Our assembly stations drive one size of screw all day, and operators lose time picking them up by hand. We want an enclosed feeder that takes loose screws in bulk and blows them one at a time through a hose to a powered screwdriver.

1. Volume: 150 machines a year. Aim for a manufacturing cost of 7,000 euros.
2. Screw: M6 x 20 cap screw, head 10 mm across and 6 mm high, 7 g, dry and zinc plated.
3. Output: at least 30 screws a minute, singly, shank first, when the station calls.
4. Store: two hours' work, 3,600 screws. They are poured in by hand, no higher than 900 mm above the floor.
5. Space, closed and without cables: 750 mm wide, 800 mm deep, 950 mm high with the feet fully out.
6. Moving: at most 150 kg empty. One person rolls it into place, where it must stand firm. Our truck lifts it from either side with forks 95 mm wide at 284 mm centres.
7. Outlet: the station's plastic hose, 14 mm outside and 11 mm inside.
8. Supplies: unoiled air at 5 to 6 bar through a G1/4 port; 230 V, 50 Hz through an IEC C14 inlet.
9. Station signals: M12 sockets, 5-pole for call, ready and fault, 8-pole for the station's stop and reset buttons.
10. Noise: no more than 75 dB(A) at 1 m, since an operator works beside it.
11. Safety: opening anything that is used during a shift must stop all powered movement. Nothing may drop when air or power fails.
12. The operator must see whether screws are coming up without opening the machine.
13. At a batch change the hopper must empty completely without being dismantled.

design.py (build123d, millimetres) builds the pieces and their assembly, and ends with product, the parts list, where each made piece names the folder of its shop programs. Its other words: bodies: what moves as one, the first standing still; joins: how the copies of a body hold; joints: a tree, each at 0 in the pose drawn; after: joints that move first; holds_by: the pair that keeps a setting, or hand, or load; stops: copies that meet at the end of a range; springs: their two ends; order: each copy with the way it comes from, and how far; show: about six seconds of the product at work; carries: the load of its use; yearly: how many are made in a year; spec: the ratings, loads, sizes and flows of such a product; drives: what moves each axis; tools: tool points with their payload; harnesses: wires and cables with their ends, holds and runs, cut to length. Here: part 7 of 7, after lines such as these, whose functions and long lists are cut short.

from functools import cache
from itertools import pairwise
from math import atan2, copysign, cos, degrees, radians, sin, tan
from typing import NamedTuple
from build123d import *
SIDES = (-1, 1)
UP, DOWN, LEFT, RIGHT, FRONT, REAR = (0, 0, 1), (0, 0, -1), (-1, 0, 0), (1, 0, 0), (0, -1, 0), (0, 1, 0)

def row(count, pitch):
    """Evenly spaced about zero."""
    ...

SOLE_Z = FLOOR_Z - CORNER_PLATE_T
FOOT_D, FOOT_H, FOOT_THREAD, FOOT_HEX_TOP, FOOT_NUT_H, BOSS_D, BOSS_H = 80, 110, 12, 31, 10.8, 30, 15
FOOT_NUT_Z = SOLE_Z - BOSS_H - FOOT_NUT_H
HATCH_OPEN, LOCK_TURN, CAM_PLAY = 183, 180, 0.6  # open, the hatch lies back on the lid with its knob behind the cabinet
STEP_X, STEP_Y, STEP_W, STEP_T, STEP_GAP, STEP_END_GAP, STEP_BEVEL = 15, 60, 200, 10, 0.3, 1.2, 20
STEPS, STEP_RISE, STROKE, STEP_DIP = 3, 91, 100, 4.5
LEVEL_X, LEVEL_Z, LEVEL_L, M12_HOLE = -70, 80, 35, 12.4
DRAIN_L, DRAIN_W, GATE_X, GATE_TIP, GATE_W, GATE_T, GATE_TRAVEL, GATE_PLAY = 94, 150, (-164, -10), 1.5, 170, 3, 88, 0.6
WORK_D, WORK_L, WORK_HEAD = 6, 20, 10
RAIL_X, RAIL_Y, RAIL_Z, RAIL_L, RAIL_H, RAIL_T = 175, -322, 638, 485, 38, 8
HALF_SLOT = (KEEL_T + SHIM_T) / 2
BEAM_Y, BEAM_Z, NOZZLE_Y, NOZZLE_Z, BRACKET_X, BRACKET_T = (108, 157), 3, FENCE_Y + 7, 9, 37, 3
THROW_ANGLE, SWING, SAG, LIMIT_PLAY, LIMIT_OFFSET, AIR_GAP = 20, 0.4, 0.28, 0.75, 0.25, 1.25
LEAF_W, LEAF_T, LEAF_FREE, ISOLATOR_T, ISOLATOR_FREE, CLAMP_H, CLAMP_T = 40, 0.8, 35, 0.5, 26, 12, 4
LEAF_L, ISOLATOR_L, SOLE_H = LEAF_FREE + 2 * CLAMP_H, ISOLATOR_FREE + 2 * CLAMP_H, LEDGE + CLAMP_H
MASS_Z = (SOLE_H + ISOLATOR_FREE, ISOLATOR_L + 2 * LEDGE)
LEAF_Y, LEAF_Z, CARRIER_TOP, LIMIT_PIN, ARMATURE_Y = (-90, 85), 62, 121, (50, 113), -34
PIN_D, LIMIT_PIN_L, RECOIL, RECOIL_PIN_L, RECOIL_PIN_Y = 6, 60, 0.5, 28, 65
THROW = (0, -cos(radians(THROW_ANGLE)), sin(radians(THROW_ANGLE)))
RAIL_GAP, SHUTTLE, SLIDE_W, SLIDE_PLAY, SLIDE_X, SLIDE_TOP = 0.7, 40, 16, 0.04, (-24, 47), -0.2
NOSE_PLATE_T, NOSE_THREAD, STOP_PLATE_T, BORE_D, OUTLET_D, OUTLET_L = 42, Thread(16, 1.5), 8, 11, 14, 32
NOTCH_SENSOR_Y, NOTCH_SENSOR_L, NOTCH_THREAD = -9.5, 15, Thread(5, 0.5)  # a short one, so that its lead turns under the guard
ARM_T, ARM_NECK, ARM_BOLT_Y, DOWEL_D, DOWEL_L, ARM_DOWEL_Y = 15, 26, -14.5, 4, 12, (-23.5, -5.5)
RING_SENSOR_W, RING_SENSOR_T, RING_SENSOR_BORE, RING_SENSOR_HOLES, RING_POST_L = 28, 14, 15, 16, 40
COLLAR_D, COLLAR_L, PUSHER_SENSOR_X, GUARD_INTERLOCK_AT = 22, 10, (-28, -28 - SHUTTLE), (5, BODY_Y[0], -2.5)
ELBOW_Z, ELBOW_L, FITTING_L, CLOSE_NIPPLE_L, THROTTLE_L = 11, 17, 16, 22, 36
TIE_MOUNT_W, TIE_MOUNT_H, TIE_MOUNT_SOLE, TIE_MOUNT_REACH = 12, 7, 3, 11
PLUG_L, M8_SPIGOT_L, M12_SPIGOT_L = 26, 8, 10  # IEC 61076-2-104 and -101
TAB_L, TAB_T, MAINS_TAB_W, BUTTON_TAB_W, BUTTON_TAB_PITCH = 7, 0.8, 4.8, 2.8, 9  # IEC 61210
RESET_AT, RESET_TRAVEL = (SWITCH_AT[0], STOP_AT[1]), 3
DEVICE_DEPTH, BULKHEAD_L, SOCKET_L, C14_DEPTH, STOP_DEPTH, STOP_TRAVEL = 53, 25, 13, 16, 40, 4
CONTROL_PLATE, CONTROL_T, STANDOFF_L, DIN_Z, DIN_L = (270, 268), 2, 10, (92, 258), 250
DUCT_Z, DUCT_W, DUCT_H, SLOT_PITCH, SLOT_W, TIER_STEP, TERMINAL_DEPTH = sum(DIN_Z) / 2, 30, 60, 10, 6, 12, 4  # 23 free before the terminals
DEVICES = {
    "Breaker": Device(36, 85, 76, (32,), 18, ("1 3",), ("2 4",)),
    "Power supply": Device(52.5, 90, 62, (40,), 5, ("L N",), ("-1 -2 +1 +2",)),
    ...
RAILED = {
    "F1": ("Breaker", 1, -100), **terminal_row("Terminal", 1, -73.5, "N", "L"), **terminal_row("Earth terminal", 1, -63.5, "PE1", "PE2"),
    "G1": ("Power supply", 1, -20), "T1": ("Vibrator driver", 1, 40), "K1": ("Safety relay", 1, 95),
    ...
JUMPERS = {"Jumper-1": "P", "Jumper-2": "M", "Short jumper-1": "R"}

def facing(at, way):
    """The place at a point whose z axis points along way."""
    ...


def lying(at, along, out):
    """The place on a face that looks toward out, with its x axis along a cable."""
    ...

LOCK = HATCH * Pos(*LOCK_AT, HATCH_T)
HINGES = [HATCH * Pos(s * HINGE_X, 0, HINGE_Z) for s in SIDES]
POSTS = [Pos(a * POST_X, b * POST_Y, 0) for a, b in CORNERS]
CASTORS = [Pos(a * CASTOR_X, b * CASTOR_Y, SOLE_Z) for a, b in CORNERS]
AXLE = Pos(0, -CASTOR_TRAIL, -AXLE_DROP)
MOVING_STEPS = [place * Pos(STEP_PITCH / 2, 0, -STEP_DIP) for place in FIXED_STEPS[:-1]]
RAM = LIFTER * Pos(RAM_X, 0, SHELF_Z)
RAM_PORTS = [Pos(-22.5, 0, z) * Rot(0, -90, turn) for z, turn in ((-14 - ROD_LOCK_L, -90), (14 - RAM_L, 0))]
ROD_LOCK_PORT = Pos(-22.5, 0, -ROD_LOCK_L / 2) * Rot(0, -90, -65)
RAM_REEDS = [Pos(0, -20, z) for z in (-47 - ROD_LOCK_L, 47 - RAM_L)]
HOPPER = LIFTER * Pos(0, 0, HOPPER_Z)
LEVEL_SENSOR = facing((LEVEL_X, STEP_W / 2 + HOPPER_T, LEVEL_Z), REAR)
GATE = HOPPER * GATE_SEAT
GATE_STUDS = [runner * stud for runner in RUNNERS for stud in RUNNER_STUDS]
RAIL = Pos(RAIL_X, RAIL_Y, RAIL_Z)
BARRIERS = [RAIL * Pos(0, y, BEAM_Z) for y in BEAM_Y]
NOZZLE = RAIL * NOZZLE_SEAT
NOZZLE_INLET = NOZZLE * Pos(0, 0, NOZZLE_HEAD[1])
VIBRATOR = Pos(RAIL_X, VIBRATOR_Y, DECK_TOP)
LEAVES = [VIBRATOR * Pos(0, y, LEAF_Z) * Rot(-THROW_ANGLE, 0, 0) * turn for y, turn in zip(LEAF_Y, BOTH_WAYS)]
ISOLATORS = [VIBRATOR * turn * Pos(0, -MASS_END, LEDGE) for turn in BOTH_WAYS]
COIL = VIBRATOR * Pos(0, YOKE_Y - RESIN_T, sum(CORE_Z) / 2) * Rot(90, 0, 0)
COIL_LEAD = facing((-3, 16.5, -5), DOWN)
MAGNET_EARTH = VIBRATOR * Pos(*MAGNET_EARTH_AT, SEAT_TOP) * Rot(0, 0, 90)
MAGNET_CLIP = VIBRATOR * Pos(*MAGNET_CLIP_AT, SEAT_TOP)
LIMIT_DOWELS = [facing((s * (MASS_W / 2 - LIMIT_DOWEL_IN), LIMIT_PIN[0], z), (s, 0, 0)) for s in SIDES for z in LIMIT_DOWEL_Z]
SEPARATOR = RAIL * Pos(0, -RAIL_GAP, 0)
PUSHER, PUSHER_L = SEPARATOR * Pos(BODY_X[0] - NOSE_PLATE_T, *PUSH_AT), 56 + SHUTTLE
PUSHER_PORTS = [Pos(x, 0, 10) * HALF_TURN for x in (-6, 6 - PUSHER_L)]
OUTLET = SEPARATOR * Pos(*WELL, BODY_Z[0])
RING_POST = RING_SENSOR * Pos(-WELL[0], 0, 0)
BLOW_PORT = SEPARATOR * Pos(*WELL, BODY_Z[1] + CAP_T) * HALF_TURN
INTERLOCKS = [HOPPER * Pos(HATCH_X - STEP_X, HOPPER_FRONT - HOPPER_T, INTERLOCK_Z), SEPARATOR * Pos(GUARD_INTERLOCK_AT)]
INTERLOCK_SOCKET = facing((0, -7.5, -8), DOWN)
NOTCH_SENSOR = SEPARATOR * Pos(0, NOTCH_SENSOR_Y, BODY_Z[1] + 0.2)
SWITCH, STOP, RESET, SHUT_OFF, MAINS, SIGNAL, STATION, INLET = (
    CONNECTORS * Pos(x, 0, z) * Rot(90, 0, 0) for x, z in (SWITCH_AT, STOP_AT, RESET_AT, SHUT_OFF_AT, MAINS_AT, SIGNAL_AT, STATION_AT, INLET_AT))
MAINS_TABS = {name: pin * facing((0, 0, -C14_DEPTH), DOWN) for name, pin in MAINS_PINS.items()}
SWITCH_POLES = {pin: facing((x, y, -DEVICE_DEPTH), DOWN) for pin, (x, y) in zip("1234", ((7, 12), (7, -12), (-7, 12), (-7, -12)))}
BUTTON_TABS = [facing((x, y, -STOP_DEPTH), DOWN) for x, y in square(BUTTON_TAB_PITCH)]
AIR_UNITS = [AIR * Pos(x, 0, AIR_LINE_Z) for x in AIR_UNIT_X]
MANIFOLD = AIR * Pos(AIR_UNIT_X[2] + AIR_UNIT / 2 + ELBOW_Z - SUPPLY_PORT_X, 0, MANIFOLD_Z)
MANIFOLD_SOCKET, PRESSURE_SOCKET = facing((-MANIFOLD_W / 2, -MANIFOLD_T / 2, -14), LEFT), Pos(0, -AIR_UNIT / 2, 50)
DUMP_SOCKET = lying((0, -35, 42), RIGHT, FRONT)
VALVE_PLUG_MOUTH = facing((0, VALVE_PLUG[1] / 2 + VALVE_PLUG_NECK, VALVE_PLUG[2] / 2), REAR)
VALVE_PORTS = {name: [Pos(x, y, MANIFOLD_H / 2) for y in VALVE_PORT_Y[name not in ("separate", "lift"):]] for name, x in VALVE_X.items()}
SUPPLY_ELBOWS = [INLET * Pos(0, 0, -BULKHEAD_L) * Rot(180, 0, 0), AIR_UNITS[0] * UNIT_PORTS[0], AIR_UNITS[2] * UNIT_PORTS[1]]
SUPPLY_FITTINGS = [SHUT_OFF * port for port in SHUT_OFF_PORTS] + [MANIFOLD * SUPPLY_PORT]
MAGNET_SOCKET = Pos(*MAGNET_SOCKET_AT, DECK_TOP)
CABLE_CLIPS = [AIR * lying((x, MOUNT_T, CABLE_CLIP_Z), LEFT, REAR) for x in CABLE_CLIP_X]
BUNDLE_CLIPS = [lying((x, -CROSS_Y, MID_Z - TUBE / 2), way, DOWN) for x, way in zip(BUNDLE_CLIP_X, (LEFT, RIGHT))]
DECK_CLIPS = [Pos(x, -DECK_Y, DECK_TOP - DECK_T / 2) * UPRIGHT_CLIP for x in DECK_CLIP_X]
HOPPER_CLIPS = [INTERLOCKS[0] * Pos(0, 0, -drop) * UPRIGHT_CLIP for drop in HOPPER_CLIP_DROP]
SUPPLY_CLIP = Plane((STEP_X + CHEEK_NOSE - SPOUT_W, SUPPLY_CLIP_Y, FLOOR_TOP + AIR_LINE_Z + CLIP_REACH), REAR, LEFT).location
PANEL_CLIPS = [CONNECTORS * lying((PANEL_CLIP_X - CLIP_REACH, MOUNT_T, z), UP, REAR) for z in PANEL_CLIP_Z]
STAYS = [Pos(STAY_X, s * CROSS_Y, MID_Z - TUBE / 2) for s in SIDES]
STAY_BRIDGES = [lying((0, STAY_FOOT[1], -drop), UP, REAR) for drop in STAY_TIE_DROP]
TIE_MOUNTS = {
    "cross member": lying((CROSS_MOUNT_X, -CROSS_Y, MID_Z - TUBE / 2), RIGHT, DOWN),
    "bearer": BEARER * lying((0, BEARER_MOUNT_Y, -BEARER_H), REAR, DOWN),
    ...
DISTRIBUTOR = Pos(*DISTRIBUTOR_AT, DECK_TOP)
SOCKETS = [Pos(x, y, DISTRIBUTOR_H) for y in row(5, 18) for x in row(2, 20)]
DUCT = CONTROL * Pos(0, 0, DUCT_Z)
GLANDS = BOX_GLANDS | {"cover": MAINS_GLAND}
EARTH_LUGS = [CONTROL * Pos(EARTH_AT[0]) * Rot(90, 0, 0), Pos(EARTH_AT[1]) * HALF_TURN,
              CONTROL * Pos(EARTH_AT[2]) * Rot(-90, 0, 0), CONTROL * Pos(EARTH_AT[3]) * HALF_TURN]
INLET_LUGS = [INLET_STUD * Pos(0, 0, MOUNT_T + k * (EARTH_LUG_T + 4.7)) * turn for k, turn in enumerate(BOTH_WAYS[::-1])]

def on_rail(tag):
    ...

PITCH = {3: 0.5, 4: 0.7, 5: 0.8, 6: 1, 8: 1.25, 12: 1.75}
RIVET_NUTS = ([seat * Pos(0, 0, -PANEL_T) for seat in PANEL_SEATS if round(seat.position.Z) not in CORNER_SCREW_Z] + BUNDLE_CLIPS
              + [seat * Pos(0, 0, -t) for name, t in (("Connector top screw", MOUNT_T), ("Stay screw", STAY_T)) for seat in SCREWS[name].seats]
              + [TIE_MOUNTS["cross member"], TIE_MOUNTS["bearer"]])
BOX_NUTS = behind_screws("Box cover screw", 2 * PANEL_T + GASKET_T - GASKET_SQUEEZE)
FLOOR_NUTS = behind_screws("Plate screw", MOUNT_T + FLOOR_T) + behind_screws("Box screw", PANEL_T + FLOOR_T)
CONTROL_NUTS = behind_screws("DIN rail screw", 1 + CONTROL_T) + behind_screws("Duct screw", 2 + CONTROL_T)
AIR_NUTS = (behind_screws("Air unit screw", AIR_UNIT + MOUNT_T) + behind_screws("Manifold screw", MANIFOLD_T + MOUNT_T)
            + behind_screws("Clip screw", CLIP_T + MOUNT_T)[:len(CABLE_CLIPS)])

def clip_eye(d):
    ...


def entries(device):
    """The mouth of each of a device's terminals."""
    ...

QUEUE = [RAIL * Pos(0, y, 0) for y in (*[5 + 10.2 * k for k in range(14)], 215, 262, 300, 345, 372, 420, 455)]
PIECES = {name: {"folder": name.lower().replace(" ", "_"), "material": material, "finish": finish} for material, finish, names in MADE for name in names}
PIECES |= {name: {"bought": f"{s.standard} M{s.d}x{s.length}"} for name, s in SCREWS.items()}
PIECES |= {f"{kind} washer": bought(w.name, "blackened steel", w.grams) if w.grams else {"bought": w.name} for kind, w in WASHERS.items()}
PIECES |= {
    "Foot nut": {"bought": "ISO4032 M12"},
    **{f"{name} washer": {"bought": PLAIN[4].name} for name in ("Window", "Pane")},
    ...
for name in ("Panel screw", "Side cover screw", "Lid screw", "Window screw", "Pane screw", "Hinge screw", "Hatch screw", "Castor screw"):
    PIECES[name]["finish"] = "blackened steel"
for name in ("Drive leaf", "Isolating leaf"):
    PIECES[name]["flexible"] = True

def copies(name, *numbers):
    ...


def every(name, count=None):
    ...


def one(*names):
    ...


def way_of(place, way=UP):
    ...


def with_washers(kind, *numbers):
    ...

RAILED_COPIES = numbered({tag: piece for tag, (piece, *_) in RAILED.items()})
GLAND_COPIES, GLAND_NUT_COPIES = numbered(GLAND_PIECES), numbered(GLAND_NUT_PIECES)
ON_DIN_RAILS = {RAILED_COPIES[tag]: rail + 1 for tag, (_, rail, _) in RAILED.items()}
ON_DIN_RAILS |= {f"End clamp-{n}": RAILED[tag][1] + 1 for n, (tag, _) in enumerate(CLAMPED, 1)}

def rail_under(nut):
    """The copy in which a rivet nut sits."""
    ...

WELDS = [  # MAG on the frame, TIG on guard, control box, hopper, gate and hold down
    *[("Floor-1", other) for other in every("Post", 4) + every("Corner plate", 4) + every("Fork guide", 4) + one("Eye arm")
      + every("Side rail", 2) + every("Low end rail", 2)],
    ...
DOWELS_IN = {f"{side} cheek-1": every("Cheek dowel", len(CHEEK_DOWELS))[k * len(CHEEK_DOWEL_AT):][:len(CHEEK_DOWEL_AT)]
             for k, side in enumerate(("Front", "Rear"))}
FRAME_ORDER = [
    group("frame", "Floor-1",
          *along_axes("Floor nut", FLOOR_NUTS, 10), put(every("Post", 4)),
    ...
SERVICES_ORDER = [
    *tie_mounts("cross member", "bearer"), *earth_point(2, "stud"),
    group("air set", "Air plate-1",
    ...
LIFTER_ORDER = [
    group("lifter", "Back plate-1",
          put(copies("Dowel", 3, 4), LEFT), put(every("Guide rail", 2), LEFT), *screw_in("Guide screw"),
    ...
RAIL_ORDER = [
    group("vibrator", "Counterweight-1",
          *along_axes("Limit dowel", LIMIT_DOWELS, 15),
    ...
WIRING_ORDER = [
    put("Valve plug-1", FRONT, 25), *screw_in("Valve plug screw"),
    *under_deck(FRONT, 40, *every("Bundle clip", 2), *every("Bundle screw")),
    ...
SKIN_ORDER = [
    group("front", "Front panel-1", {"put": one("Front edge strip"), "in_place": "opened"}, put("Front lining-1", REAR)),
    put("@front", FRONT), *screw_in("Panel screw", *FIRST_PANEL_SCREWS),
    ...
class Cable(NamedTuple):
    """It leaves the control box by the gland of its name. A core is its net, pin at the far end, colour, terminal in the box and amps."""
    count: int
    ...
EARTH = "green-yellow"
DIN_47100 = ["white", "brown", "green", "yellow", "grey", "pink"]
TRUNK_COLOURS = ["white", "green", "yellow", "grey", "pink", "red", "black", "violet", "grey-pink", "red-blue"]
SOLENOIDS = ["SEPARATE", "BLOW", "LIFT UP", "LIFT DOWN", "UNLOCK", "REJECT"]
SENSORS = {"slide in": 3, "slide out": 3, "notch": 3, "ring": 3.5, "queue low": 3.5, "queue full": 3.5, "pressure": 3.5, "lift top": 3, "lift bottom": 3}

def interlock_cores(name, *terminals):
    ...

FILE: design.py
CABLES = {
    "mains": Cable(3, 1.5, 7.1, "cover strip", [("L1", "1", "brown", "F1:1", 0.6), ("N1", "2", "blue", "F1:3", 0.6), ("PE", "3", EARTH, "PE1:a", 0)]),
    "magnet": Cable(3, 0.75, 5.8, "magnet socket", [("U", "1", "brown", "T1:U", 0.2), ("V", "2", "blue", "T1:V", 0.2), ("PE", "3", EARTH, "T1:E", 0)]),
    "sensors": Cable(12, 0.25, 7.4, "distributor",
                     [*[(name.upper(), str(n), colour, f"A1:I{n}", 0.01) for n, (name, colour) in enumerate(zip([*SENSORS, "spare"], TRUNK_COLOURS), 1)],
                      ("+24V", "11", "brown", "P6:a", 0.2), ("0V", "12", "blue", "M6:a", 0.2)]),
    "hatch": Cable(4, 0.25, 4.7, "hatch", interlock_cores("HATCH", "P5:a", "K1:S32", "M5:a", "K1:S42")),
    "guard": Cable(4, 0.25, 4.7, "guard", interlock_cores("GUARD", "P5:b", "K1:S52", "M5:b", "K1:S62")),
    "valves": Cable(8, 0.25, 6.3, "manifold", [*[(net, str(n), colour, f"A1:Q{n}", 0.05) for n, (net, colour) in enumerate(zip(SOLENOIDS, DIN_47100), 1)],
                                               ("0V", "7", "blue", "M6:b", 0.2)]),
    "dump": Cable(2, 0.5, 4.7, "dump valve", [("DUMP", "1", "brown", "K1:14", 0.1), ("0V", "2", "blue", "M4:b", 0.1)]),
    "level": Cable(3, 0.25, 4.3, "level", [("+24V", "1", "brown", "P1:b", 0.03), ("0V", "3", "blue", "M1:b", 0.03), ("LEVEL", "4", "black", "A1:I11", 0.01)]),
    "stop": Cable(4, 0.5, 5.7, "stop button strip", [("STOP A1", "1", "white", "K1:S11", 0.02), ("STOP A2", "2", "brown", "C1:a", 0.02),
                                                     ("STOP B1", "3", "grey", "K1:S21", 0.02), ("STOP B2", "4", "black", "C2:a", 0.02)]),
    "reset": Cable(4, 0.5, 5.7, "reset button strip", [("+24V", "1", "brown", "P2:a", 0.01), ("RESET", "2", "white", "R1:a", 0.01),
                                                       ("LAMP", "3", "black", "A1:Q10", 0.02), ("0V", "4", "grey", "M2:a", 0.02)]),
    "signal": Cable(5, 0.34, 5.6, "signal", [("+24V", "1", "brown", "P1:a", 0.01), ("READY", "2", "white", "A1:Q8", 0.05), ("0V", "3", "blue", "M1:a", 0.1),
                                             ("CALL", "4", "black", "A1:I12", 0.01), ("FAULT", "5", "grey", "A1:Q9", 0.05)]),
    "station": Cable(8, 0.25, 6.3, "station", [(net, str(n), colour, terminal, 0.02) for n, (colour, (net, terminal)) in enumerate(zip(DIN_47100, (
        ("STOP A2", "C1:b"), ("STOP A3", "K1:S12"), ("STOP B2", "C2:b"), ("STOP B3", "K1:S22"), ("+24V", "P2:b"), ("RESET", "R1:b"))), 1)]),
}
MAGNET_LEAD = CABLES["magnet"]._replace(to="coil strip")  # on the vibrator, from its plug
LIVE, NEUTRAL, BOND, PLUS, MINUS, CONTROL_WIRE = ("1 mm2 black", "1 mm2 light blue", f"1.5 mm2 {EARTH}", "0.75 mm2 dark blue", "0.75 mm2 blue-white",
                                                  "0.5 mm2 dark blue")
PLATE_WIRES = [  # net, from, to, size and colour, amps
    ("L2", "F1:2", "L:d", LIVE, 0.6), ("L2", "L:b", "G1:L", LIVE, 0.4), ("L2", "L:a", "T1:L", LIVE, 0.2),
    ("N2", "F1:4", "N:c", NEUTRAL, 0.6), ("N2", "N:b", "G1:N", NEUTRAL, 0.4), ("N2", "N:a", "T1:N", NEUTRAL, 0.2),
    ("PE", "PE1:b", "PE3:a", BOND, 0), ("PE", "PE2:a", "T1:PE", BOND, 0), ("PE", "PE6:a", "plate lug", BOND, 0), ("0V>PE", "G1:-1", "PE2:b", BOND, 0),
    ("SUPPLY", "G1:+1", "F2:1", PLUS, 1.2), ("+24V", "F2:2", "P3:c", PLUS, 1.2), ("0V", "G1:-2", "M2:b", MINUS, 1.2),
    ("+24V", "P4:a", "A1:L+", PLUS, 0.7), ("0V", "M3:a", "A1:M", MINUS, 0.4), ("+24V", "P4:b", "K1:A1", PLUS, 0.2), ("0V", "M3:b", "K1:A2", MINUS, 0.1),
    ("RUN", "A1:Q7", "T1:RUN", CONTROL_WIRE, 0.01), ("ENABLE", "K1:24", "T1:EN", CONTROL_WIRE, 0.01), ("DRIVER OK", "T1:OK", "A1:I14", CONTROL_WIRE, 0.01),
    ("0V", "M4:a", "T1:0V", MINUS, 0.02), ("SAFE", "K1:Y32", "A1:I13", CONTROL_WIRE, 0.01), ("RESET", "R2:a", "K1:S34", CONTROL_WIRE, 0.01),
]
MOUTH, STRAIGHT_MOUTH, LUG_MOUTH = facing((0, -ELBOW_L, ELBOW_Z), FRONT), Pos(0, 0, FITTING_L), facing((16, 0, 3.5), RIGHT)
BARRIER_LEAD, REED_LEAD, SOCKET_LEAD = facing((BRACKET_X - 6, 0, -7), DOWN), facing((0, -2.5, -10), FRONT), facing((0, 0, -SOCKET_L), DOWN)
M8_MOUTH, M12_MOUTH = Pos(0, 0, M8_SPIGOT_L), Pos(0, 0, M12_SPIGOT_L)
BUTTON_PINS = {"stop": ("11", "12", "21", "22"), "reset": ("13", "14", "X1", "X2")}  # IEC 60947-5-1
GLAND_GRIP = 12  # from the wall to the seal
JACKET_IN = dict.fromkeys([*CABLES, "cover"], 13) | {"magnet": 70}  # how far a jacket goes on inside its gland


def point(place):
    return [round(v, 2) for v in place.position]


def end(on, by, mouth, **more):
    return {"on": on, "by": by, "at": point(mouth), "out": way_of(mouth), **more}


def along(place, **what):
    return {**what, "at": point(place), "along": way_of(place)}


def clipped(name, places, d, first=1):
    return [along(place * clip_eye(d), by=f"{name}-{n}") for n, place in enumerate(places, first)]


def tied(copy, bridge, d):
    """A bundle d across, lying on a bridge."""
    return along(bridge * facing((0, 0, d / 2), RIGHT), tie=copy)


def valve(copy, name, port=0):
    return end(copy, "fitting", MANIFOLD * VALVE_PORTS[name][port] * Pos(0, 0, THROTTLE_L if name == "lift" else FITTING_L))


ENDS = {
    # Ferrules are crimped on in the box, when the cables are through their glands
    **{f"{tag}:{pin}": end(RAILED_COPIES[tag], "ferrule", on_rail(tag) * mouth, fitted_in_place=True)
       for tag, (piece, *_) in RAILED.items() for pin, mouth in entries(DEVICES[piece]).items()},
    **{f"{name} strip": along(GLANDS[name] * facing((0, 0, -length), DOWN), by="strip") for name, length in JACKET_IN.items()},
    **{f"{name} lug": end(stud, "ring M5", lug * LUG_MOUTH, drawn=f"Earth lug-{n}") for n, (name, stud, lug) in enumerate(zip(
        ("plate", "frame", "cover", "box", "inlet", "mains", "vibrator"), every("Earth stud", 4) + one("Inlet earth stud", "Inlet earth stud", "Earth screw"),
        [*EARTH_LUGS, *INLET_LUGS, MAGNET_EARTH]), 1)},
    **{f"inlet:{pin}": end("Mains inlet-1", "spade 4.8", MAINS * tab * Pos(0, 0, TAB_L)) for pin, tab in MAINS_TABS.items()},
    **{f"Q1:{pin}": end("Main switch-1", "ferrule", SWITCH * pole, after="Supply fitting-1") for pin, pole in SWITCH_POLES.items()},
    "coil strip": along(MAGNET_CLIP * clip_eye(6) * facing((0, 0, -9), DOWN), by="strip", body="counterweight"),
    "magnet socket": end("Magnet socket-1", "lead", MAGNET_SOCKET * SOCKET_LEAD),
    "magnet plug": end("Magnet socket-1", "M12 power 3", MAGNET_SOCKET * Pos(0, 0, 8), after="Vibrator screw-4"),
    "coil": end("Coil former-1", "solder", COIL * COIL_LEAD, row=RIGHT, pitch=2.5),
    **{f"{name}:{pin}": end(f"{name.title()} contacts-1", "spade 2.8", button * tab * Pos(0, 0, TAB_L))
       for (name, pins), button in zip(BUTTON_PINS.items(), (STOP, RESET)) for pin, tab in zip(pins, BUTTON_TABS)},
    **{f"{name} button strip": along(button * facing((x, 0, -52), DOWN), by="strip") for name, button, x in (("stop", STOP, 23), ("reset", RESET, -35))},
    **{name: end(f"{name.title()} socket-1", "lead", socket * SOCKET_LEAD) for name, socket in (("signal", SIGNAL), ("station", STATION))},
    "level": end("Level sensor-1", "M8 3", HOPPER * LEVEL_SENSOR * Pos(0, 0, LEVEL_L) * M8_MOUTH, exit=LEFT, after="Hopper screw-1"),
    "hatch": end("Interlock-1", "M8 4", INTERLOCKS[0] * INTERLOCK_SOCKET * M8_MOUTH),
    "guard": end("Interlock-2", "M8 4", INTERLOCKS[1] * INTERLOCK_SOCKET * M8_MOUTH, after="Ring sensor screw-1"),
    "manifold": end("Valve manifold-1", "M12 8", MANIFOLD * MANIFOLD_SOCKET * M12_MOUTH),
    "dump valve": end("Dump valve-1", "mould", AIR_UNITS[1] * DUMP_SOCKET * VALVE_PLUG_MOUTH, drawn="Valve plug-1"),
    "distributor": end("Distributor-1", "lead", DISTRIBUTOR * facing((0, -58, 11), FRONT)),
    **{f"{name} plug": end("Distributor-1", "M8 3", DISTRIBUTOR * socket * Pos(0, 0, PLUG_L), drawn=f"Sensor plug-{n}", keyed="numbered sleeve")
       for n, (name, socket) in enumerate(zip(SENSORS, SOCKETS), 1)},
    **{name: end(f"Separator sensor-{k + 1}", "lead", PUSHER * facing((PUSHER_SENSOR_X[k], -13, -3), DOWN)) for k, name in enumerate(("slide out", "slide in"))},
    **{name: end(f"Light barrier-{k + 1}", "lead", BARRIERS[k] * BARRIER_LEAD) for k, name in enumerate(("queue low", "queue full"))},
    **{name: end(f"Lift sensor-{k + 1}", "lead", RAM * RAM_REEDS[k] * REED_LEAD) for k, name in enumerate(("lift top", "lift bottom"))},
    "notch": end("Notch sensor-1", "lead", NOTCH_SENSOR * Pos(0, 0, NOTCH_SENSOR_L)),
    "ring": end("Ring sensor-1", "lead", RING_POST * facing((ARM_T / 2, 0, -RING_SENSOR_T / 2), RIGHT)),
    "pressure": end("Pressure switch-1", "M8 3", AIR_UNITS[2] * PRESSURE_SOCKET * M8_MOUTH),

    **{name: end(f"Supply elbow-{k + 1}", "fitting", SUPPLY_ELBOWS[k] * MOUTH) for k, name in enumerate(("air inlet", "filter", "service unit"))},
    **{name: end(f"Supply fitting-{k + 1}", "fitting", SUPPLY_FITTINGS[k] * STRAIGHT_MOUTH) for k, name in enumerate(("shut-off 1", "shut-off 2", "valves 1"))},
    "lift 2": valve("Lift throttle-1", "lift"), "lift 4": valve("Lift throttle-2", "lift", 1), "blow 2": valve("Large fitting-1", "blow"),
    "separate 2": valve("Small fitting-1", "separate"), "separate 4": valve("Small fitting-2", "separate", 1),
    "reject 2": valve("Small fitting-3", "reject"), "unlock 2": valve("Small fitting-4", "unlock"),
    **{f"lift {name}": end(f"Lift elbow-{k + 1}", "fitting", RAM * RAM_PORTS[k] * MOUTH) for k, name in enumerate(("head", "cap"))},
    **{f"separator {name}": end(f"Separator throttle-{k + 1}", "fitting", PUSHER * PUSHER_PORTS[k] * MOUTH) for k, name in enumerate(("head", "cap"))},
    "rod lock": end("Rod lock elbow-1", "fitting", RAM * ROD_LOCK_PORT * MOUTH),
    "blow port": end("Blow elbow-1", "fitting", BLOW_PORT * MOUTH),
    "nozzle": end("Nozzle elbow-1", "fitting", NOZZLE_INLET * MOUTH),
}
ON_MOUNTS = {"cross member": 5, "bearer": 6, "deck": 3.5, "lug": 7, "cheek": 6, "under cheek": 7, "arm": 8.5, "post": 7.5, "under nose": 6, "behind nose": 3,
             "air plate": 6.5}
HOLDS = {
    **{f"{name} gland": along(place * Pos(0, 0, GLAND_GRIP), by=GLAND_COPIES[name]) for name, place in GLANDS.items()},
    **{f"{name} tie": tied(f"Tie mount-{n}", place * Pos(TIE_MOUNT_REACH, 0, TIE_MOUNT_H), ON_MOUNTS[name])
       for n, (name, place) in enumerate(TIE_MOUNTS.items(), 1)},
    "front stay": tied("Cable stay-1", STAYS[0] * STAY_BRIDGES[1], 14),
    **{f"{name} rear stay": tied("Cable stay-2", STAYS[1] * bridge, 15) for name, bridge in zip(("high", "low"), STAY_BRIDGES)},
    "cylinder tie": tied("Lift cylinder-1", RAM * lying((-9, -22, -135), DOWN, FRONT), 3),
    **dict(zip(("left clip", "middle clip", "right clip", "vibrator clip"), clipped("Cable clip", [*CABLE_CLIPS, MAGNET_CLIP], 6))),
    **dict(zip(("left bundle clip", "right bundle clip"), clipped("Bundle clip", BUNDLE_CLIPS, 12.5))),
    **dict(zip(("guard clip", "hatch clip", "high hopper clip", "low hopper clip"), clipped("Lead clip", DECK_CLIPS[3:] + HOPPER_CLIPS, 5))),
    **dict(zip(("low panel clip", "high panel clip"), clipped("Panel clip", PANEL_CLIPS, 11.5))),
    **dict(zip(("head clip", "cap clip", "blow clip", "supply clip"),
               clipped("Small clip", DECK_CLIPS[:2], 4) + clipped("Hose clip", DECK_CLIPS[2:3], 6) + clipped("Supply clip", [SUPPLY_CLIP], 8))),
}


def abreast(name, **place):
    """A point that keeps those coordinates of an end which aren't given."""
    return [place.get(k, v) for k, v in zip("xyz", ENDS[name]["at"])]


def dressed(*via, **more):
    return {"via": list(via), "dressed": True, **more}


def hoop(start, stop, z):
    """Out of one terminal, level at that height, and into another."""
    return dressed(start, abreast(start, z=z), abreast(stop, z=z), stop)


def into_duct(name, z):
    """From a gland through the duct's open end, or from a terminal through the nearest slot, to that height."""
    (x, y, height), (back, middle, level) = ENDS[name]["at"], point(DUCT)
    if ENDS[name]["by"] == "strip":
        return [[max(x, back - DUCT_H + 6), middle + copysign(DIN_L / 2 + 5, y - middle), z]]
    gap = middle + SLOT_PITCH * round((y - middle) / SLOT_PITCH)
    return [[x, (y + 2 * gap) / 3, z]]


def ducted(start, stop, lane):
    z = DUCT.position.Z + row(7, 2.5)[lane % 7]
    via = [start, *into_duct(start, z), *into_duct(stop, z), stop]
    return dressed(*via) | ({"in": "Cable duct-1"} if abs(via[1][1] - via[2][1]) > DIN_L / 3 else {})


def wire(net, start, stop, size, amps):
    return [net, *[name if "." in name else f"{name}.1" for name in (start, stop)], size, amps]


def jacketed(cable, start, kind="cable"):
    return {"kind": f"{cable.count}x{cable.mm2} {kind}", "d": cable.d, "from": start, "to": cable.to,
            "cores": [[net, pin, pin, colour, amps] for net, pin, colour, _, amps in cable.cores]}


def out_of_box(hold, **lengths):
    """Cables through their glands to a common hold."""
    return [[f"{name} strip", JACKET_IN[name] + GLAND_GRIP, f"{name} gland", length, hold] for name, length in lengths.items()]


def harness(name, after, runs, wires=(), from_box=(), cables=()):
    """Adds the cores of the cables from the box; wires whose terminal has no run yet are laid in the duct."""
    runs, wires, cables = list(runs), list(wires), list(cables)
    for key in from_box:
        cable = CABLES[key]
        cables.append(jacketed(cable, f"{key} strip"))
        wires += [(net, f"{key} strip.{pin}", terminal, f"{cable.mm2} mm2 {colour}", amps) for net, pin, colour, terminal, amps in cable.cores]

    def stops():
        return [stop for run in runs for stop in (run["via"] if isinstance(run, dict) else run)]

    runs += [ducted(start.split(".")[0], stop, lane) for lane, (_, start, stop, *_) in enumerate(wires) if stop.split(".")[0] not in stops()]
    ends, holds = ({key: value for key, value in table.items() if key in stops()} for table in (ENDS, HOLDS))
    return {"name": name, "after": after, "ends": ends, "holds": holds, "runs": runs, "wires": [wire(*w) for w in wires], "cables": cables}


def leads(*names):
    """IEC 60947-5-2: brown on pin 1 is plus, blue on 3 minus, and black on 4 the signal."""
    return [{"kind": "3x0.14 cable", "d": SENSORS[name], "from": f"{name} plug", "to": name,
             "cores": [["+24V", "1", "1", "brown", 0.02], ["0V", "3", "3", "blue", 0.02], [name.upper(), "4", "4", "black", 0.01]]} for name in names]


def hoses(name, after, *lines):
    """Each line is a size and its run."""
    return harness(name, after, [run for _, run in lines],
                   cables=[{"kind": f"blue PU hose {size}", "d": int(size[0]), "from": run[0], "to": run[-1]} for size, run in lines])


def tails(cable, *stops):
    """The cores of a cable from its far strip to these terminals."""
    return [(net, f"{cable.to}.{pin}", stop, f"{cable.mm2} mm2 {colour}", amps) for (net, pin, colour, _, amps), stop in zip(cable.cores, stops)]


BUTTON_ENDS = {name: [f"{name}:{pin}" for pin in pins] for name, pins in BUTTON_PINS.items()}
HARNESSES = [
    harness("Control plate", "Short jumper-1", [
        hoop("F1:2", "L:d", 289), hoop("F1:4", "N:c", 293), hoop("L:b", "G1:L", 405), hoop("N:b", "G1:N", 408),
        hoop("PE2:a", "T1:PE", 406), hoop("L:a", "T1:L", 409), hoop("N:a", "T1:N", 412), hoop("G1:-1", "PE2:b", 289), hoop("F2:2", "P3:c", 138),
        dressed("PE6:a", abreast("PE6:a", z=232), abreast("plate lug", y=137.5), "plate lug")], PLATE_WIRES),
    harness("Frame earth", "Earth nut-2", [dressed("PE3:b", abreast("PE3:b", z=116), "earth gland"), ["earth gland", 80, "frame lug"]],
            [("PE", "PE3:b", "frame lug", f"2.5 mm2 {EARTH}", 0)]),
    harness("Box earths", "Earth nut-4", [
        dressed("PE4:b", abreast("PE4:b", z=125), abreast("box lug", y=140), "box lug"),
        ["PE6:b", 270, [-175, 120, 118], [-212, 40, 112], [-232, 5, 150], "cover lug"]],  # its loop lets the cover be set down beside the box
        [("PE", "PE4:b", "box lug", f"2.5 mm2 {EARTH}", 0), ("PE", "PE6:b", "cover lug", f"2.5 mm2 {EARTH} flex", 0)]),
    harness("Inlet", "Supply fitting-1", [
        dressed("inlet:L", abreast("inlet:L", y=211), abreast("Q1:1", y=211), "Q1:1"),
        dressed("inlet:N", abreast("inlet:N", y=211), abreast("Q1:3", y=211), "Q1:3"),
        dressed("inlet:PE", abreast("inlet:PE", y=243), [-126, 243, 589], abreast("inlet lug", x=-126), "inlet lug")],
        [("L", "inlet:L", "Q1:1", "1.5 mm2 brown", 0.6), ("N", "inlet:N", "Q1:3", "1.5 mm2 blue", 0.6), ("PE", "inlet:PE", "inlet lug", BOND, 0)]),
    harness("Mains", "Connector top screw-1", [
        ["mains strip", 25, "mains gland", 125, "cover gland", 25, "cover strip"],
        dressed("mains strip", abreast("F1:1", z=409), "F1:1"), dressed("mains strip", abreast("F1:3", z=413), "F1:3"),
        dressed("mains strip", [-164, 165, 419], abreast("PE1:a", z=419), "PE1:a"),
        dressed("cover strip", [-166, 255, 548], [-168, 221, 585], abreast("Q1:2", y=221), "Q1:2"),
        dressed("cover strip", [-166, 255, 562], [-156, 221, 590], abreast("Q1:4", y=221), "Q1:4"),
        dressed("cover strip", [-166, 255, 548], [-185, 216, 562], [-185, 216, 589], abreast("mains lug", x=-185), "mains lug")],
        tails(CABLES["mains"], "Q1:2", "Q1:4", "mains lug"), ["mains"]),

    harness("Rear", "Connector top screw-1", [
        *out_of_box("low rear stay", stop=110, reset=95, signal=125, station=135, level=140),
        ["low rear stay", 71, "high rear stay", 139, [-116, 258, 500], "low panel clip", 141, "high panel clip"],
        ["high rear stay", 110, "signal"], ["high rear stay", 110, "station"], ["high rear stay", 145, [-112, 247, 470], "level"],
        ["high panel clip", 60, "stop button strip"], ["high panel clip", 62, "reset button strip"],
        *[dressed(strip, abreast(strip, y=y), abreast(tab, y=y), tab)
          for name, ends in BUTTON_ENDS.items() for strip in [CABLES[name].to] for tab, y in zip(ends, (214, 216, 218, 220))]],
        [tail for name, ends in BUTTON_ENDS.items() for tail in tails(CABLES[name], *ends)], ["stop", "reset", "signal", "station", "level"]),
    harness("Magnet", "Clip screw-3", [
        ["magnet strip", 82, "magnet gland", 150, "left clip", 110, "middle clip", 110, "right clip", 120, "bearer tie", 150, "magnet socket"],
        *[dressed("magnet strip", [-166, -42, 412], abreast(f"T1:{pin}", z=z), f"T1:{pin}") for pin, z in zip("EUV", (415, 412, 409))]], from_box=["magnet"]),
    harness("Vibrator", "Clip screw-4", [
        ["magnet plug", 76, "vibrator clip", 9, "coil strip"],
        dressed("coil strip", [163, 2, 541], [172, -35, 560.5], "coil", cover="sleeve"),
        dressed("coil strip", abreast("vibrator lug", y=2), "vibrator lug")],
        tails(MAGNET_LEAD, "coil.1", "coil.2", "vibrator lug"), cables=[jacketed(MAGNET_LEAD, "magnet plug", "flex cable")]),
    harness("Valves", "Stay screw-1", [*out_of_box("air plate tie", valves=150), ["air plate tie", 53, "manifold"]], from_box=["valves"]),
    harness("Front", "Sensor plug-1", [
        *out_of_box("front stay", sensors=150, hatch=110, guard=120, dump=145),
        ["front stay", 130, "left bundle clip", 94, "right bundle clip", 124, [100, -252, 436], "distributor"], ["left bundle clip", 76, "dump valve"],
        ["right bundle clip", 100, "cross member tie", 84, [172, -243, 428], "guard clip", 145, "arm tie", 130, [190, -335, 566], "guard"],
        ["front stay", 140, [-98, -205, 400], "hatch clip", 110, "low hopper clip", 100, "high hopper clip", 56, "hatch"],
        ["ring", 118, [192, -318, 575], "arm tie", 95, "post tie", 80, "ring plug"],
        ["queue low", 115, "post tie", 100, "queue low plug"], ["queue full", 115, "post tie", 80, "queue full plug"]],
        from_box=["sensors", "hatch", "guard", "dump"], cables=leads("ring", "queue low", "queue full")),
    harness("Separator sensors", "Sensor plug-1", [
        ["slide in", 125, "under nose tie", 145, "slide in plug"], ["slide out", 85, "under nose tie", 150, "slide out plug"],
        ["notch", 150, [160, -334, 672], [138, -330, 668], [100, -307, 658], "behind nose tie", 150, "notch plug"]],
        cables=leads("slide in", "slide out", "notch")),
    harness("Lift", "Sensor plug-9", [
        ["pressure plug", 105, "lug tie", 105, "deck tie", 95, "pressure"], ["lift top plug", 105, "lug tie"], ["lift bottom plug", 85, "lug tie"],
        ["lug tie", 105, "cheek tie", 130, "under cheek tie", 85, "lift top"], ["under cheek tie", 105, "cylinder tie", 95, "lift bottom"],
        ["unlock 2", 270, [107, -178, 310], "under cheek tie", 110, "rod lock"]],
        cables=leads("pressure", "lift top", "lift bottom") + [{"kind": "blue PU hose 4x2.5", "d": 4, "from": "unlock 2", "to": "rod lock"}]),

    hoses("Manifold air", "Supply fitting-3", ("8x5.5", ["service unit", 74, "valves 1"])),
    hoses("Inlet air", "Supply fitting-1", ("8x5.5", ["air inlet", 97, "shut-off 1"])),
    hoses("Supply air", "Emptying chute screw-1", ("8x5.5", ["shut-off 2", 400, [-85, 252, 440], "supply clip", 300, "filter"])),
    hoses("Lift air", "Shelf screw-1",
          ("6x4", ["lift 2", 405, [100, -178, 305], [55, -80, 215], "lift cap"]),
          ("6x4", ["lift 4", 470, [99, -178, 314], [40, -70, 240], [45, 25, 195], "lift head"])),
    hoses("Reject air", "Nozzle elbow-1", ("4x2.5", ["reject 2", 550, [175, -200, 310], [225, -160, 350], [238, -55, 459], "nozzle"])),
    hoses("Separator air", "Sensor plug-1",
          ("4x2.5", ["separate 2", 260, "head clip", 240, "separator head"]),
          ("4x2.5", ["separate 4", 275, [15, -250, 350], "cap clip", 230, "separator cap"]),
          ("6x4", ["blow 2", 260, [115, -250, 340], "blow clip", 245, "blow port"])),
]


def leaf_springs(name, places, t, length, lower, upper):
    """Each leaf from the middle of its clamp on the lower body to that on the upper."""
    return [{"copy": f"{name}-{n}", "from": [lower, (leaf * Pos(0, -t / 2, CLAMP_H / 2)).position],
             "to": [upper, (leaf * Pos(0, -t / 2, length - CLAMP_H / 2)).position]} for n, leaf in enumerate(places, 1)]


LIMITS = [s * LIMIT_PLAY - LIMIT_OFFSET for s in SIDES]
FOOT_RUN = round(360 * (FOOT_NUT_Z - FOOT_HEX_TOP) / PITCH[FOOT_THREAD])  # until the lock nut meets the stem's hexagon
FOOT_OUT = round(360 * (FOOT_H - SOLE_Z) / PITCH[FOOT_THREAD])  # as far as the stem still fills its boss

product = {
    "name": "Step feeder for screws",
    "yearly": 150,
    "pieces": PIECES,
    "bodies": {
        "frame": one("Floor"),
        "steps": one("Carriage", "Lift rod", "Rod nut", "Floating joint") + every("Moving step", STEPS) + every("Long spacer", 2) + every("Short spacer", 2)
        + every("Guide block", 4) + every("Grease nipple", 4) + every("Block screw")
        + every("Low step screw") + every("Middle step screw") + every("Top step screw"),
        "counterweight": one("Counterweight", "Magnet core", "Coil former", "Coil", "Coil resin", "Earth screw") + with_washers("Magnet")
        + ["Earth lug-7", "Cable clip-4", "Clip screw-4"] + every("Limit plate", 2) + with_washers("Limit") + every("Drive leaf", 2)
        + copies("Leaf clamp", 1, 2, 7, 8) + with_washers("Leaf", 1, 2, 3, 4, 13, 14, 15, 16) + every("Limit dowel", len(LIMIT_DOWELS)),
        "rail": one("Rail carrier", "Armature", "Armature spacer", "Limit pin", "Keel", "Shim", "Left feed rail", "Right feed rail", "Fence", "Apron")
        + copies("Leaf clamp", 3, 4) + with_washers("Leaf", 5, 6, 7, 8) + with_washers("Armature") + with_washers("Keel") + with_washers("Rail")
        + with_washers("Fence") + with_washers("Apron") + one("Hold down", "Plough") + every("Hold down screw") + every("Workpiece", len(QUEUE)),
        "slide": one("Separator slide", "Separator rod", "Slide nut", "Slide joint"),
        "gate": one("Gate", "Gate grip"),
        "hatch": one("Hatch frame", "Hatch pane", "Lock housing", "Lock nut", "Interlock tag") + every("Pane screw") + every("Pane washer", 4)
        + every("Pane nut", 4) + every("Hinge leaf", 2) + every("Hatch screw"),
        "lock": one("Lock knob", "Lock cam") + with_washers("Cam"),
        "main switch": one("Main switch knob"),
        "shut off": one("Shut off knob"),
        "stop": one("Stop button"),
        "reset": one("Reset button"),
        **{f"{part} {n}": [f"Castor {part}-{n}"] for n in range(1, 5) for part in ("fork", "wheel")},
        **{f"foot {n}": [f"Foot stem-{n}", f"Foot base-{n}"] for n in range(1, 5)},
        **{f"foot nut {n}": [f"Foot nut-{n}"] for n in range(1, 5)},
    },
    "joins": [
        *[[a, b, "weld"] for a, b in WELDS],
        ["Limit pin-1", "Rail carrier-1", "press"],
        *[[pin, "Vibrator base-1", "press"] for pin in every("Recoil pin", 2)],
        # Studs, standoffs and nuts in sheet are self-clinching: pressed in, the sheet flows into an undercut that isn't drawn
        *[[stud, "Hopper floor-1", "press"] for stud in every("Gate stud", len(GATE_STUDS))],
        *[[stud, sheet, "press"] for stud, sheet in zip(every("Clip stud", 5), one(*["Hopper front"] * 2, "Emptying chute", *["Connector plate"] * 2))],
        *[[foam, wall, "glue"] for foam, wall in zip(every("Side lining", 3) + one("Cover lining"), one("Right panel", "Right panel", "Left panel", "Side cover"))],
        *[[tag, guard, "glue"] for tag, guard in zip(every("Interlock tag", 2), one("Hatch pane", "Guard top"))],
        *[[f"{wall.split()[0]} lining-1", f"{wall}-1", "glue"] for wall in ("Front panel", "Rear panel", "Guard wrap", "Lid")],
        ["Lid seal-1", "Lid-1", "glue"],
        *[[f"Rivet nut-{n}", rail_under(nut), "crimp"] for n, nut in enumerate(RIVET_NUTS, 1)],
        *[[stud, sheet, "press"] for stud, sheet in zip(every("Earth stud", 4), one("Control plate", "Floor", "Box cover", "Control box"))],
        ["Inlet earth stud-1", "Connector plate-1", "press"],
        *[[dowel, cheek, "press"] for cheek, dowels in DOWELS_IN.items() for dowel in dowels],
        *[[pin, cheek, "press"] for pin, cheek in zip(every("Rest pin", 2), DOWELS_IN)],
        *[[dowel, "Counterweight-1", "press"] for dowel in every("Limit dowel", len(LIMIT_DOWELS))],
        *[[dowel, seat, "press"] for dowel, seat in zip(every("Dowel", 4), one("Separator arm", "Separator arm", "Back plate", "Back plate"))],
        *[[a, b, "glue"] for a, b in pairwise(one("Magnet core", "Coil former", "Coil"))],
        *[["Coil resin-1", insert, "overmould"] for insert in one("Coil former", "Coil")],
        *[[handle, "Lid-1", "snap"] for handle in every("Handle", 2)],
        *[[name, f"DIN rail-{n}", "snap"] for name, n in ON_DIN_RAILS.items()],
        # The jumpers are plugged into spring contacts
        *[[jumper, terminal, "press"] for jumper, letter in JUMPERS.items() for tag, terminal in RAILED_COPIES.items() if tag[:-1] == letter],
        ["Duct lid-1", "Cable duct-1", "snap"],
        *[[nut, sheet, "press"] for nut, sheet in zip(every("Box nut", len(BOX_NUTS)), one("Rear gland wall", "Front gland wall", *["Control box"] * 6))],
        *[[nut, f"{sheet}-1", "press"] for sheet, nuts in (("Floor", FLOOR_NUTS), ("Air plate", AIR_NUTS), ("Control plate", CONTROL_NUTS))
          for nut in every(f"{sheet} nut", len(nuts))],
        ["Mount nut-1", "Air plate-1", "press"],
        *[[standoff, "Control box-1", "press"] for standoff in every("Standoff", 4)],
        *[[grommet, plate, "snap"] for grommet, plate in zip(one("Hose grommet") + every("Deck grommet", 2), one("Air plate", "Deck", "Deck"))],
        *[[sensor, f"{name} cylinder-1", how] for name, how in (("Lift", "clamp"), ("Separator", "snap")) for sensor in every(f"{name} sensor", 2)],
        ["Hose coupling-1", "Funnel-1", "clamp"],  # its push-in collet grips the tail
        *[[work, rail, "rests"] for work in every("Workpiece", len(QUEUE)) for rail in one("Left feed rail", "Right feed rail")],
    ],
    "joints": [
        {"name": "lift", "type": "slide", "on": "frame", "moves": "steps", "at": RAM.position, "axis": UP, "range": [0, STROKE]},
        {"name": "recoil", "type": "slide", "on": "frame", "moves": "counterweight", "at": (VIBRATOR * Pos(0, 0, MASS_Z[0])).position, "axis": REAR,
         "range": [-RECOIL, RECOIL]},
        {"name": "vibrate", "type": "slide", "on": "counterweight", "moves": "rail", "at": (VIBRATOR * Pos(0, *LIMIT_PIN)).position, "axis": THROW,
         "range": LIMITS},
        {"name": "separate", "type": "slide", "on": "frame", "moves": "slide", "at": PUSHER.position, "axis": LEFT, "range": [0, SHUTTLE]},
        {"name": "gate", "type": "slide", "on": "frame", "moves": "gate", "at": GATE.position, "axis": way_of(GATE, LEFT), "range": [0, GATE_TRAVEL],
         "holds_by": "hand"},
        {"name": "hatch", "type": "hinge", "on": "frame", "moves": "hatch", "at": HINGES[0].position, "axis": LEFT, "range": [0, HATCH_OPEN],
         "after": {"lock": LOCK_TURN}, "holds_by": "hand"},
        {"name": "lock", "type": "hinge", "on": "hatch", "moves": "lock", "at": LOCK.position, "axis": UP, "range": [0, LOCK_TURN],
         "holds_by": one("Lock housing", "Lock knob")},
        *[{"name": name.lower(), "type": "hinge", "on": "frame", "moves": name.lower(), "at": place.position, "axis": REAR, "range": [0, 90],
           "holds_by": one(f"{name} head", f"{name} knob")} for name, place in (("Main switch", SWITCH), ("Shut off", SHUT_OFF))],
        {"name": "stop", "type": "slide", "on": "frame", "moves": "stop", "at": STOP.position, "axis": FRONT, "range": [0, STOP_TRAVEL],
         "holds_by": one("Stop contacts", "Stop button")},
        {"name": "reset", "type": "slide", "on": "frame", "moves": "reset", "at": RESET.position, "axis": FRONT, "range": [0, RESET_TRAVEL],
         "holds_by": "hand"},  # the switch's own spring returns it
        *[{"name": f"swivel {n}", "type": "hinge", "on": "frame", "moves": f"fork {n}", "at": c.position, "axis": UP} for n, c in enumerate(CASTORS, 1)],
        *[{"name": f"wheel {n}", "type": "hinge", "on": f"fork {n}", "moves": f"wheel {n}", "at": (c * AXLE).position, "axis": RIGHT}
          for n, c in enumerate(CASTORS, 1)],
        # Five turns up set the machine on its castors. Downward a foot has no stop, and can be screwed right out; its range is the usable one
        # Its thread keeps the setting once the lock nut is jammed against the boss
        *[{"name": f"level {n}", "type": "screw", "on": "frame", "moves": f"foot {n}", "at": p.position, "axis": UP, "pitch": PITCH[FOOT_THREAD],
           "range": [-FOOT_OUT, FOOT_RUN], "after": {f"foot nut {n}": FOOT_RUN}, "holds_by": [f"Foot stem-{n}", f"Foot boss-{n}"]}
          for n, p in enumerate(POSTS, 1)],
        *[{"name": f"foot nut {n}", "type": "screw", "on": f"foot {n}", "moves": f"foot nut {n}", "at": p.position, "axis": DOWN, "pitch": PITCH[FOOT_THREAD],
           "range": [0, FOOT_RUN]} for n, p in enumerate(POSTS, 1)],
    ],
    "stops": [
        *[{"joint": "lift", "at": end, "between": one("Lift rod", "Lift cylinder")} for end in (0, STROKE)],
        *[{"joint": "vibrate", "at": end, "between": one("Limit pin", "Limit plate")} for end in LIMITS],
        *[{"joint": "recoil", "at": s * RECOIL, "between": one("Counterweight", "Recoil pin")} for s in SIDES],
        *[{"joint": "gate", "at": end, "between": one("Gate", "Gate runner")} for end in (0, GATE_TRAVEL)],
        {"joint": "separate", "at": 0, "between": one("Separator slide", "Stop screw")},
        {"joint": "separate", "at": SHUTTLE, "between": one("Separator rod", "Separator cylinder")},
        {"joint": "hatch", "at": 0, "between": one("Hatch frame", "Lid")},
        {"joint": "hatch", "at": HATCH_OPEN, "between": ["Pane screw-4", "Lid-1"]},
    ],
    "springs": [*leaf_springs("Drive leaf", LEAVES, LEAF_T, LEAF_L, "counterweight", "rail"),
                *leaf_springs("Isolating leaf", ISOLATORS, ISOLATOR_T, ISOLATOR_L, "frame", "counterweight")],
    "harnesses": HARNESSES,
    "carries": [{"on": one("Hopper floor"), "newtons": 350}],  # 35 kg of screws, which deflector, gate and steps share with it
    "drives": [  # cylinders at 5 and 6 bar
        # The lift's brake is the cylinder's rod lock
        {"joint": "lift", "by": one("Lift cylinder", "Lift rod"), "rated": 400, "peak": 480, "speed": 150, "brake": True},
        # The magnet only pulls, and the leaves return the rail; the figures are the alternating part of its pull
        {"joint": "vibrate", "by": one("Magnet core", "Armature"), "rated": 40, "peak": 60, "speed": 150, "brake": False},
        {"joint": "separate", "by": one("Separator cylinder", "Separator rod"), "rated": 85, "peak": 100, "speed": 200, "brake": False},
    ],
    "tools": [
        {"on": "Moving step-1", "at": (MOVING_STEPS[0] * Pos(STEP_T / 2, 0, -2)).position, "payload_kg": 5},
        {"on": "Left feed rail-1", "at": (RAIL * Pos(-HALF_SLOT, RAIL_L / 2, 0)).position, "payload_kg": 0.4},
        {"on": "Separator slide-1", "at": (SEPARATOR * Pos(0, -WORK_HEAD / 2, 0)).position, "payload_kg": 0.01},
    ],
    "order": FRAME_ORDER + SERVICES_ORDER + LIFTER_ORDER + RAIL_ORDER + WIRING_ORDER + SKIN_ORDER,
    "show": [
        {"move": {"lock": LOCK_TURN}, "seconds": 0.4},
        {"move": {"hatch": 110}, "seconds": 0.9},
        {"move": {"hatch": 0}, "seconds": 0.8},
        {"move": {"lock": 0}, "seconds": 0.3},
        *[{"move": {"lift": STROKE * on, "separate": SHUTTLE * on, "vibrate": s * SWING - SAG, "recoil": s * SWING / 2}, "seconds": 0.75}
          for on, s in ((1, 1), (0, -1)) * 3],
    ],
    "spec": {
        "size": [660, 727, 846],
        "grams": 110000,
        "volts": 230,
        "watts": 120,
        "mates": [["Air inlet-1", "G1/4 port"], ["Cylinder shelf-1", "ISO mounting 32", RAM.position, DOWN], ["Lift cylinder-1", "ISO cylinder front 32"],
                  ["Guide rail-1", "rail 15"], ["Guide block-1", "square block 15 top"], ["Separator cylinder-1", "mini cylinder 16"]],
        "flows": [{"of": "air", "bar": 6, "in": (BLOW_PORT * MOUTH * Pos(0, 0, -2)).position, "out": (OUTLET * Pos(0, 0, -OUTLET_L - 20)).position,
                   "open": {"separate": SHUTTLE}, "bore": 3.5},
                  {"of": "air", "bar": 6, "in": (NOZZLE_INLET * MOUTH * Pos(0, 0, -2)).position, "out": (NOZZLE * Pos(0, 0, -22)).position, "bore": 1.5}],
        "work": [{"drive": "lift", "by": "fluid", "out": "lift", "travel": STROKE, "newtons": 140, "rated": 400},
                 {"drive": "separate", "by": "fluid", "out": "separate", "travel": SHUTTLE, "newtons": 30, "rated": 85}],
    },
}
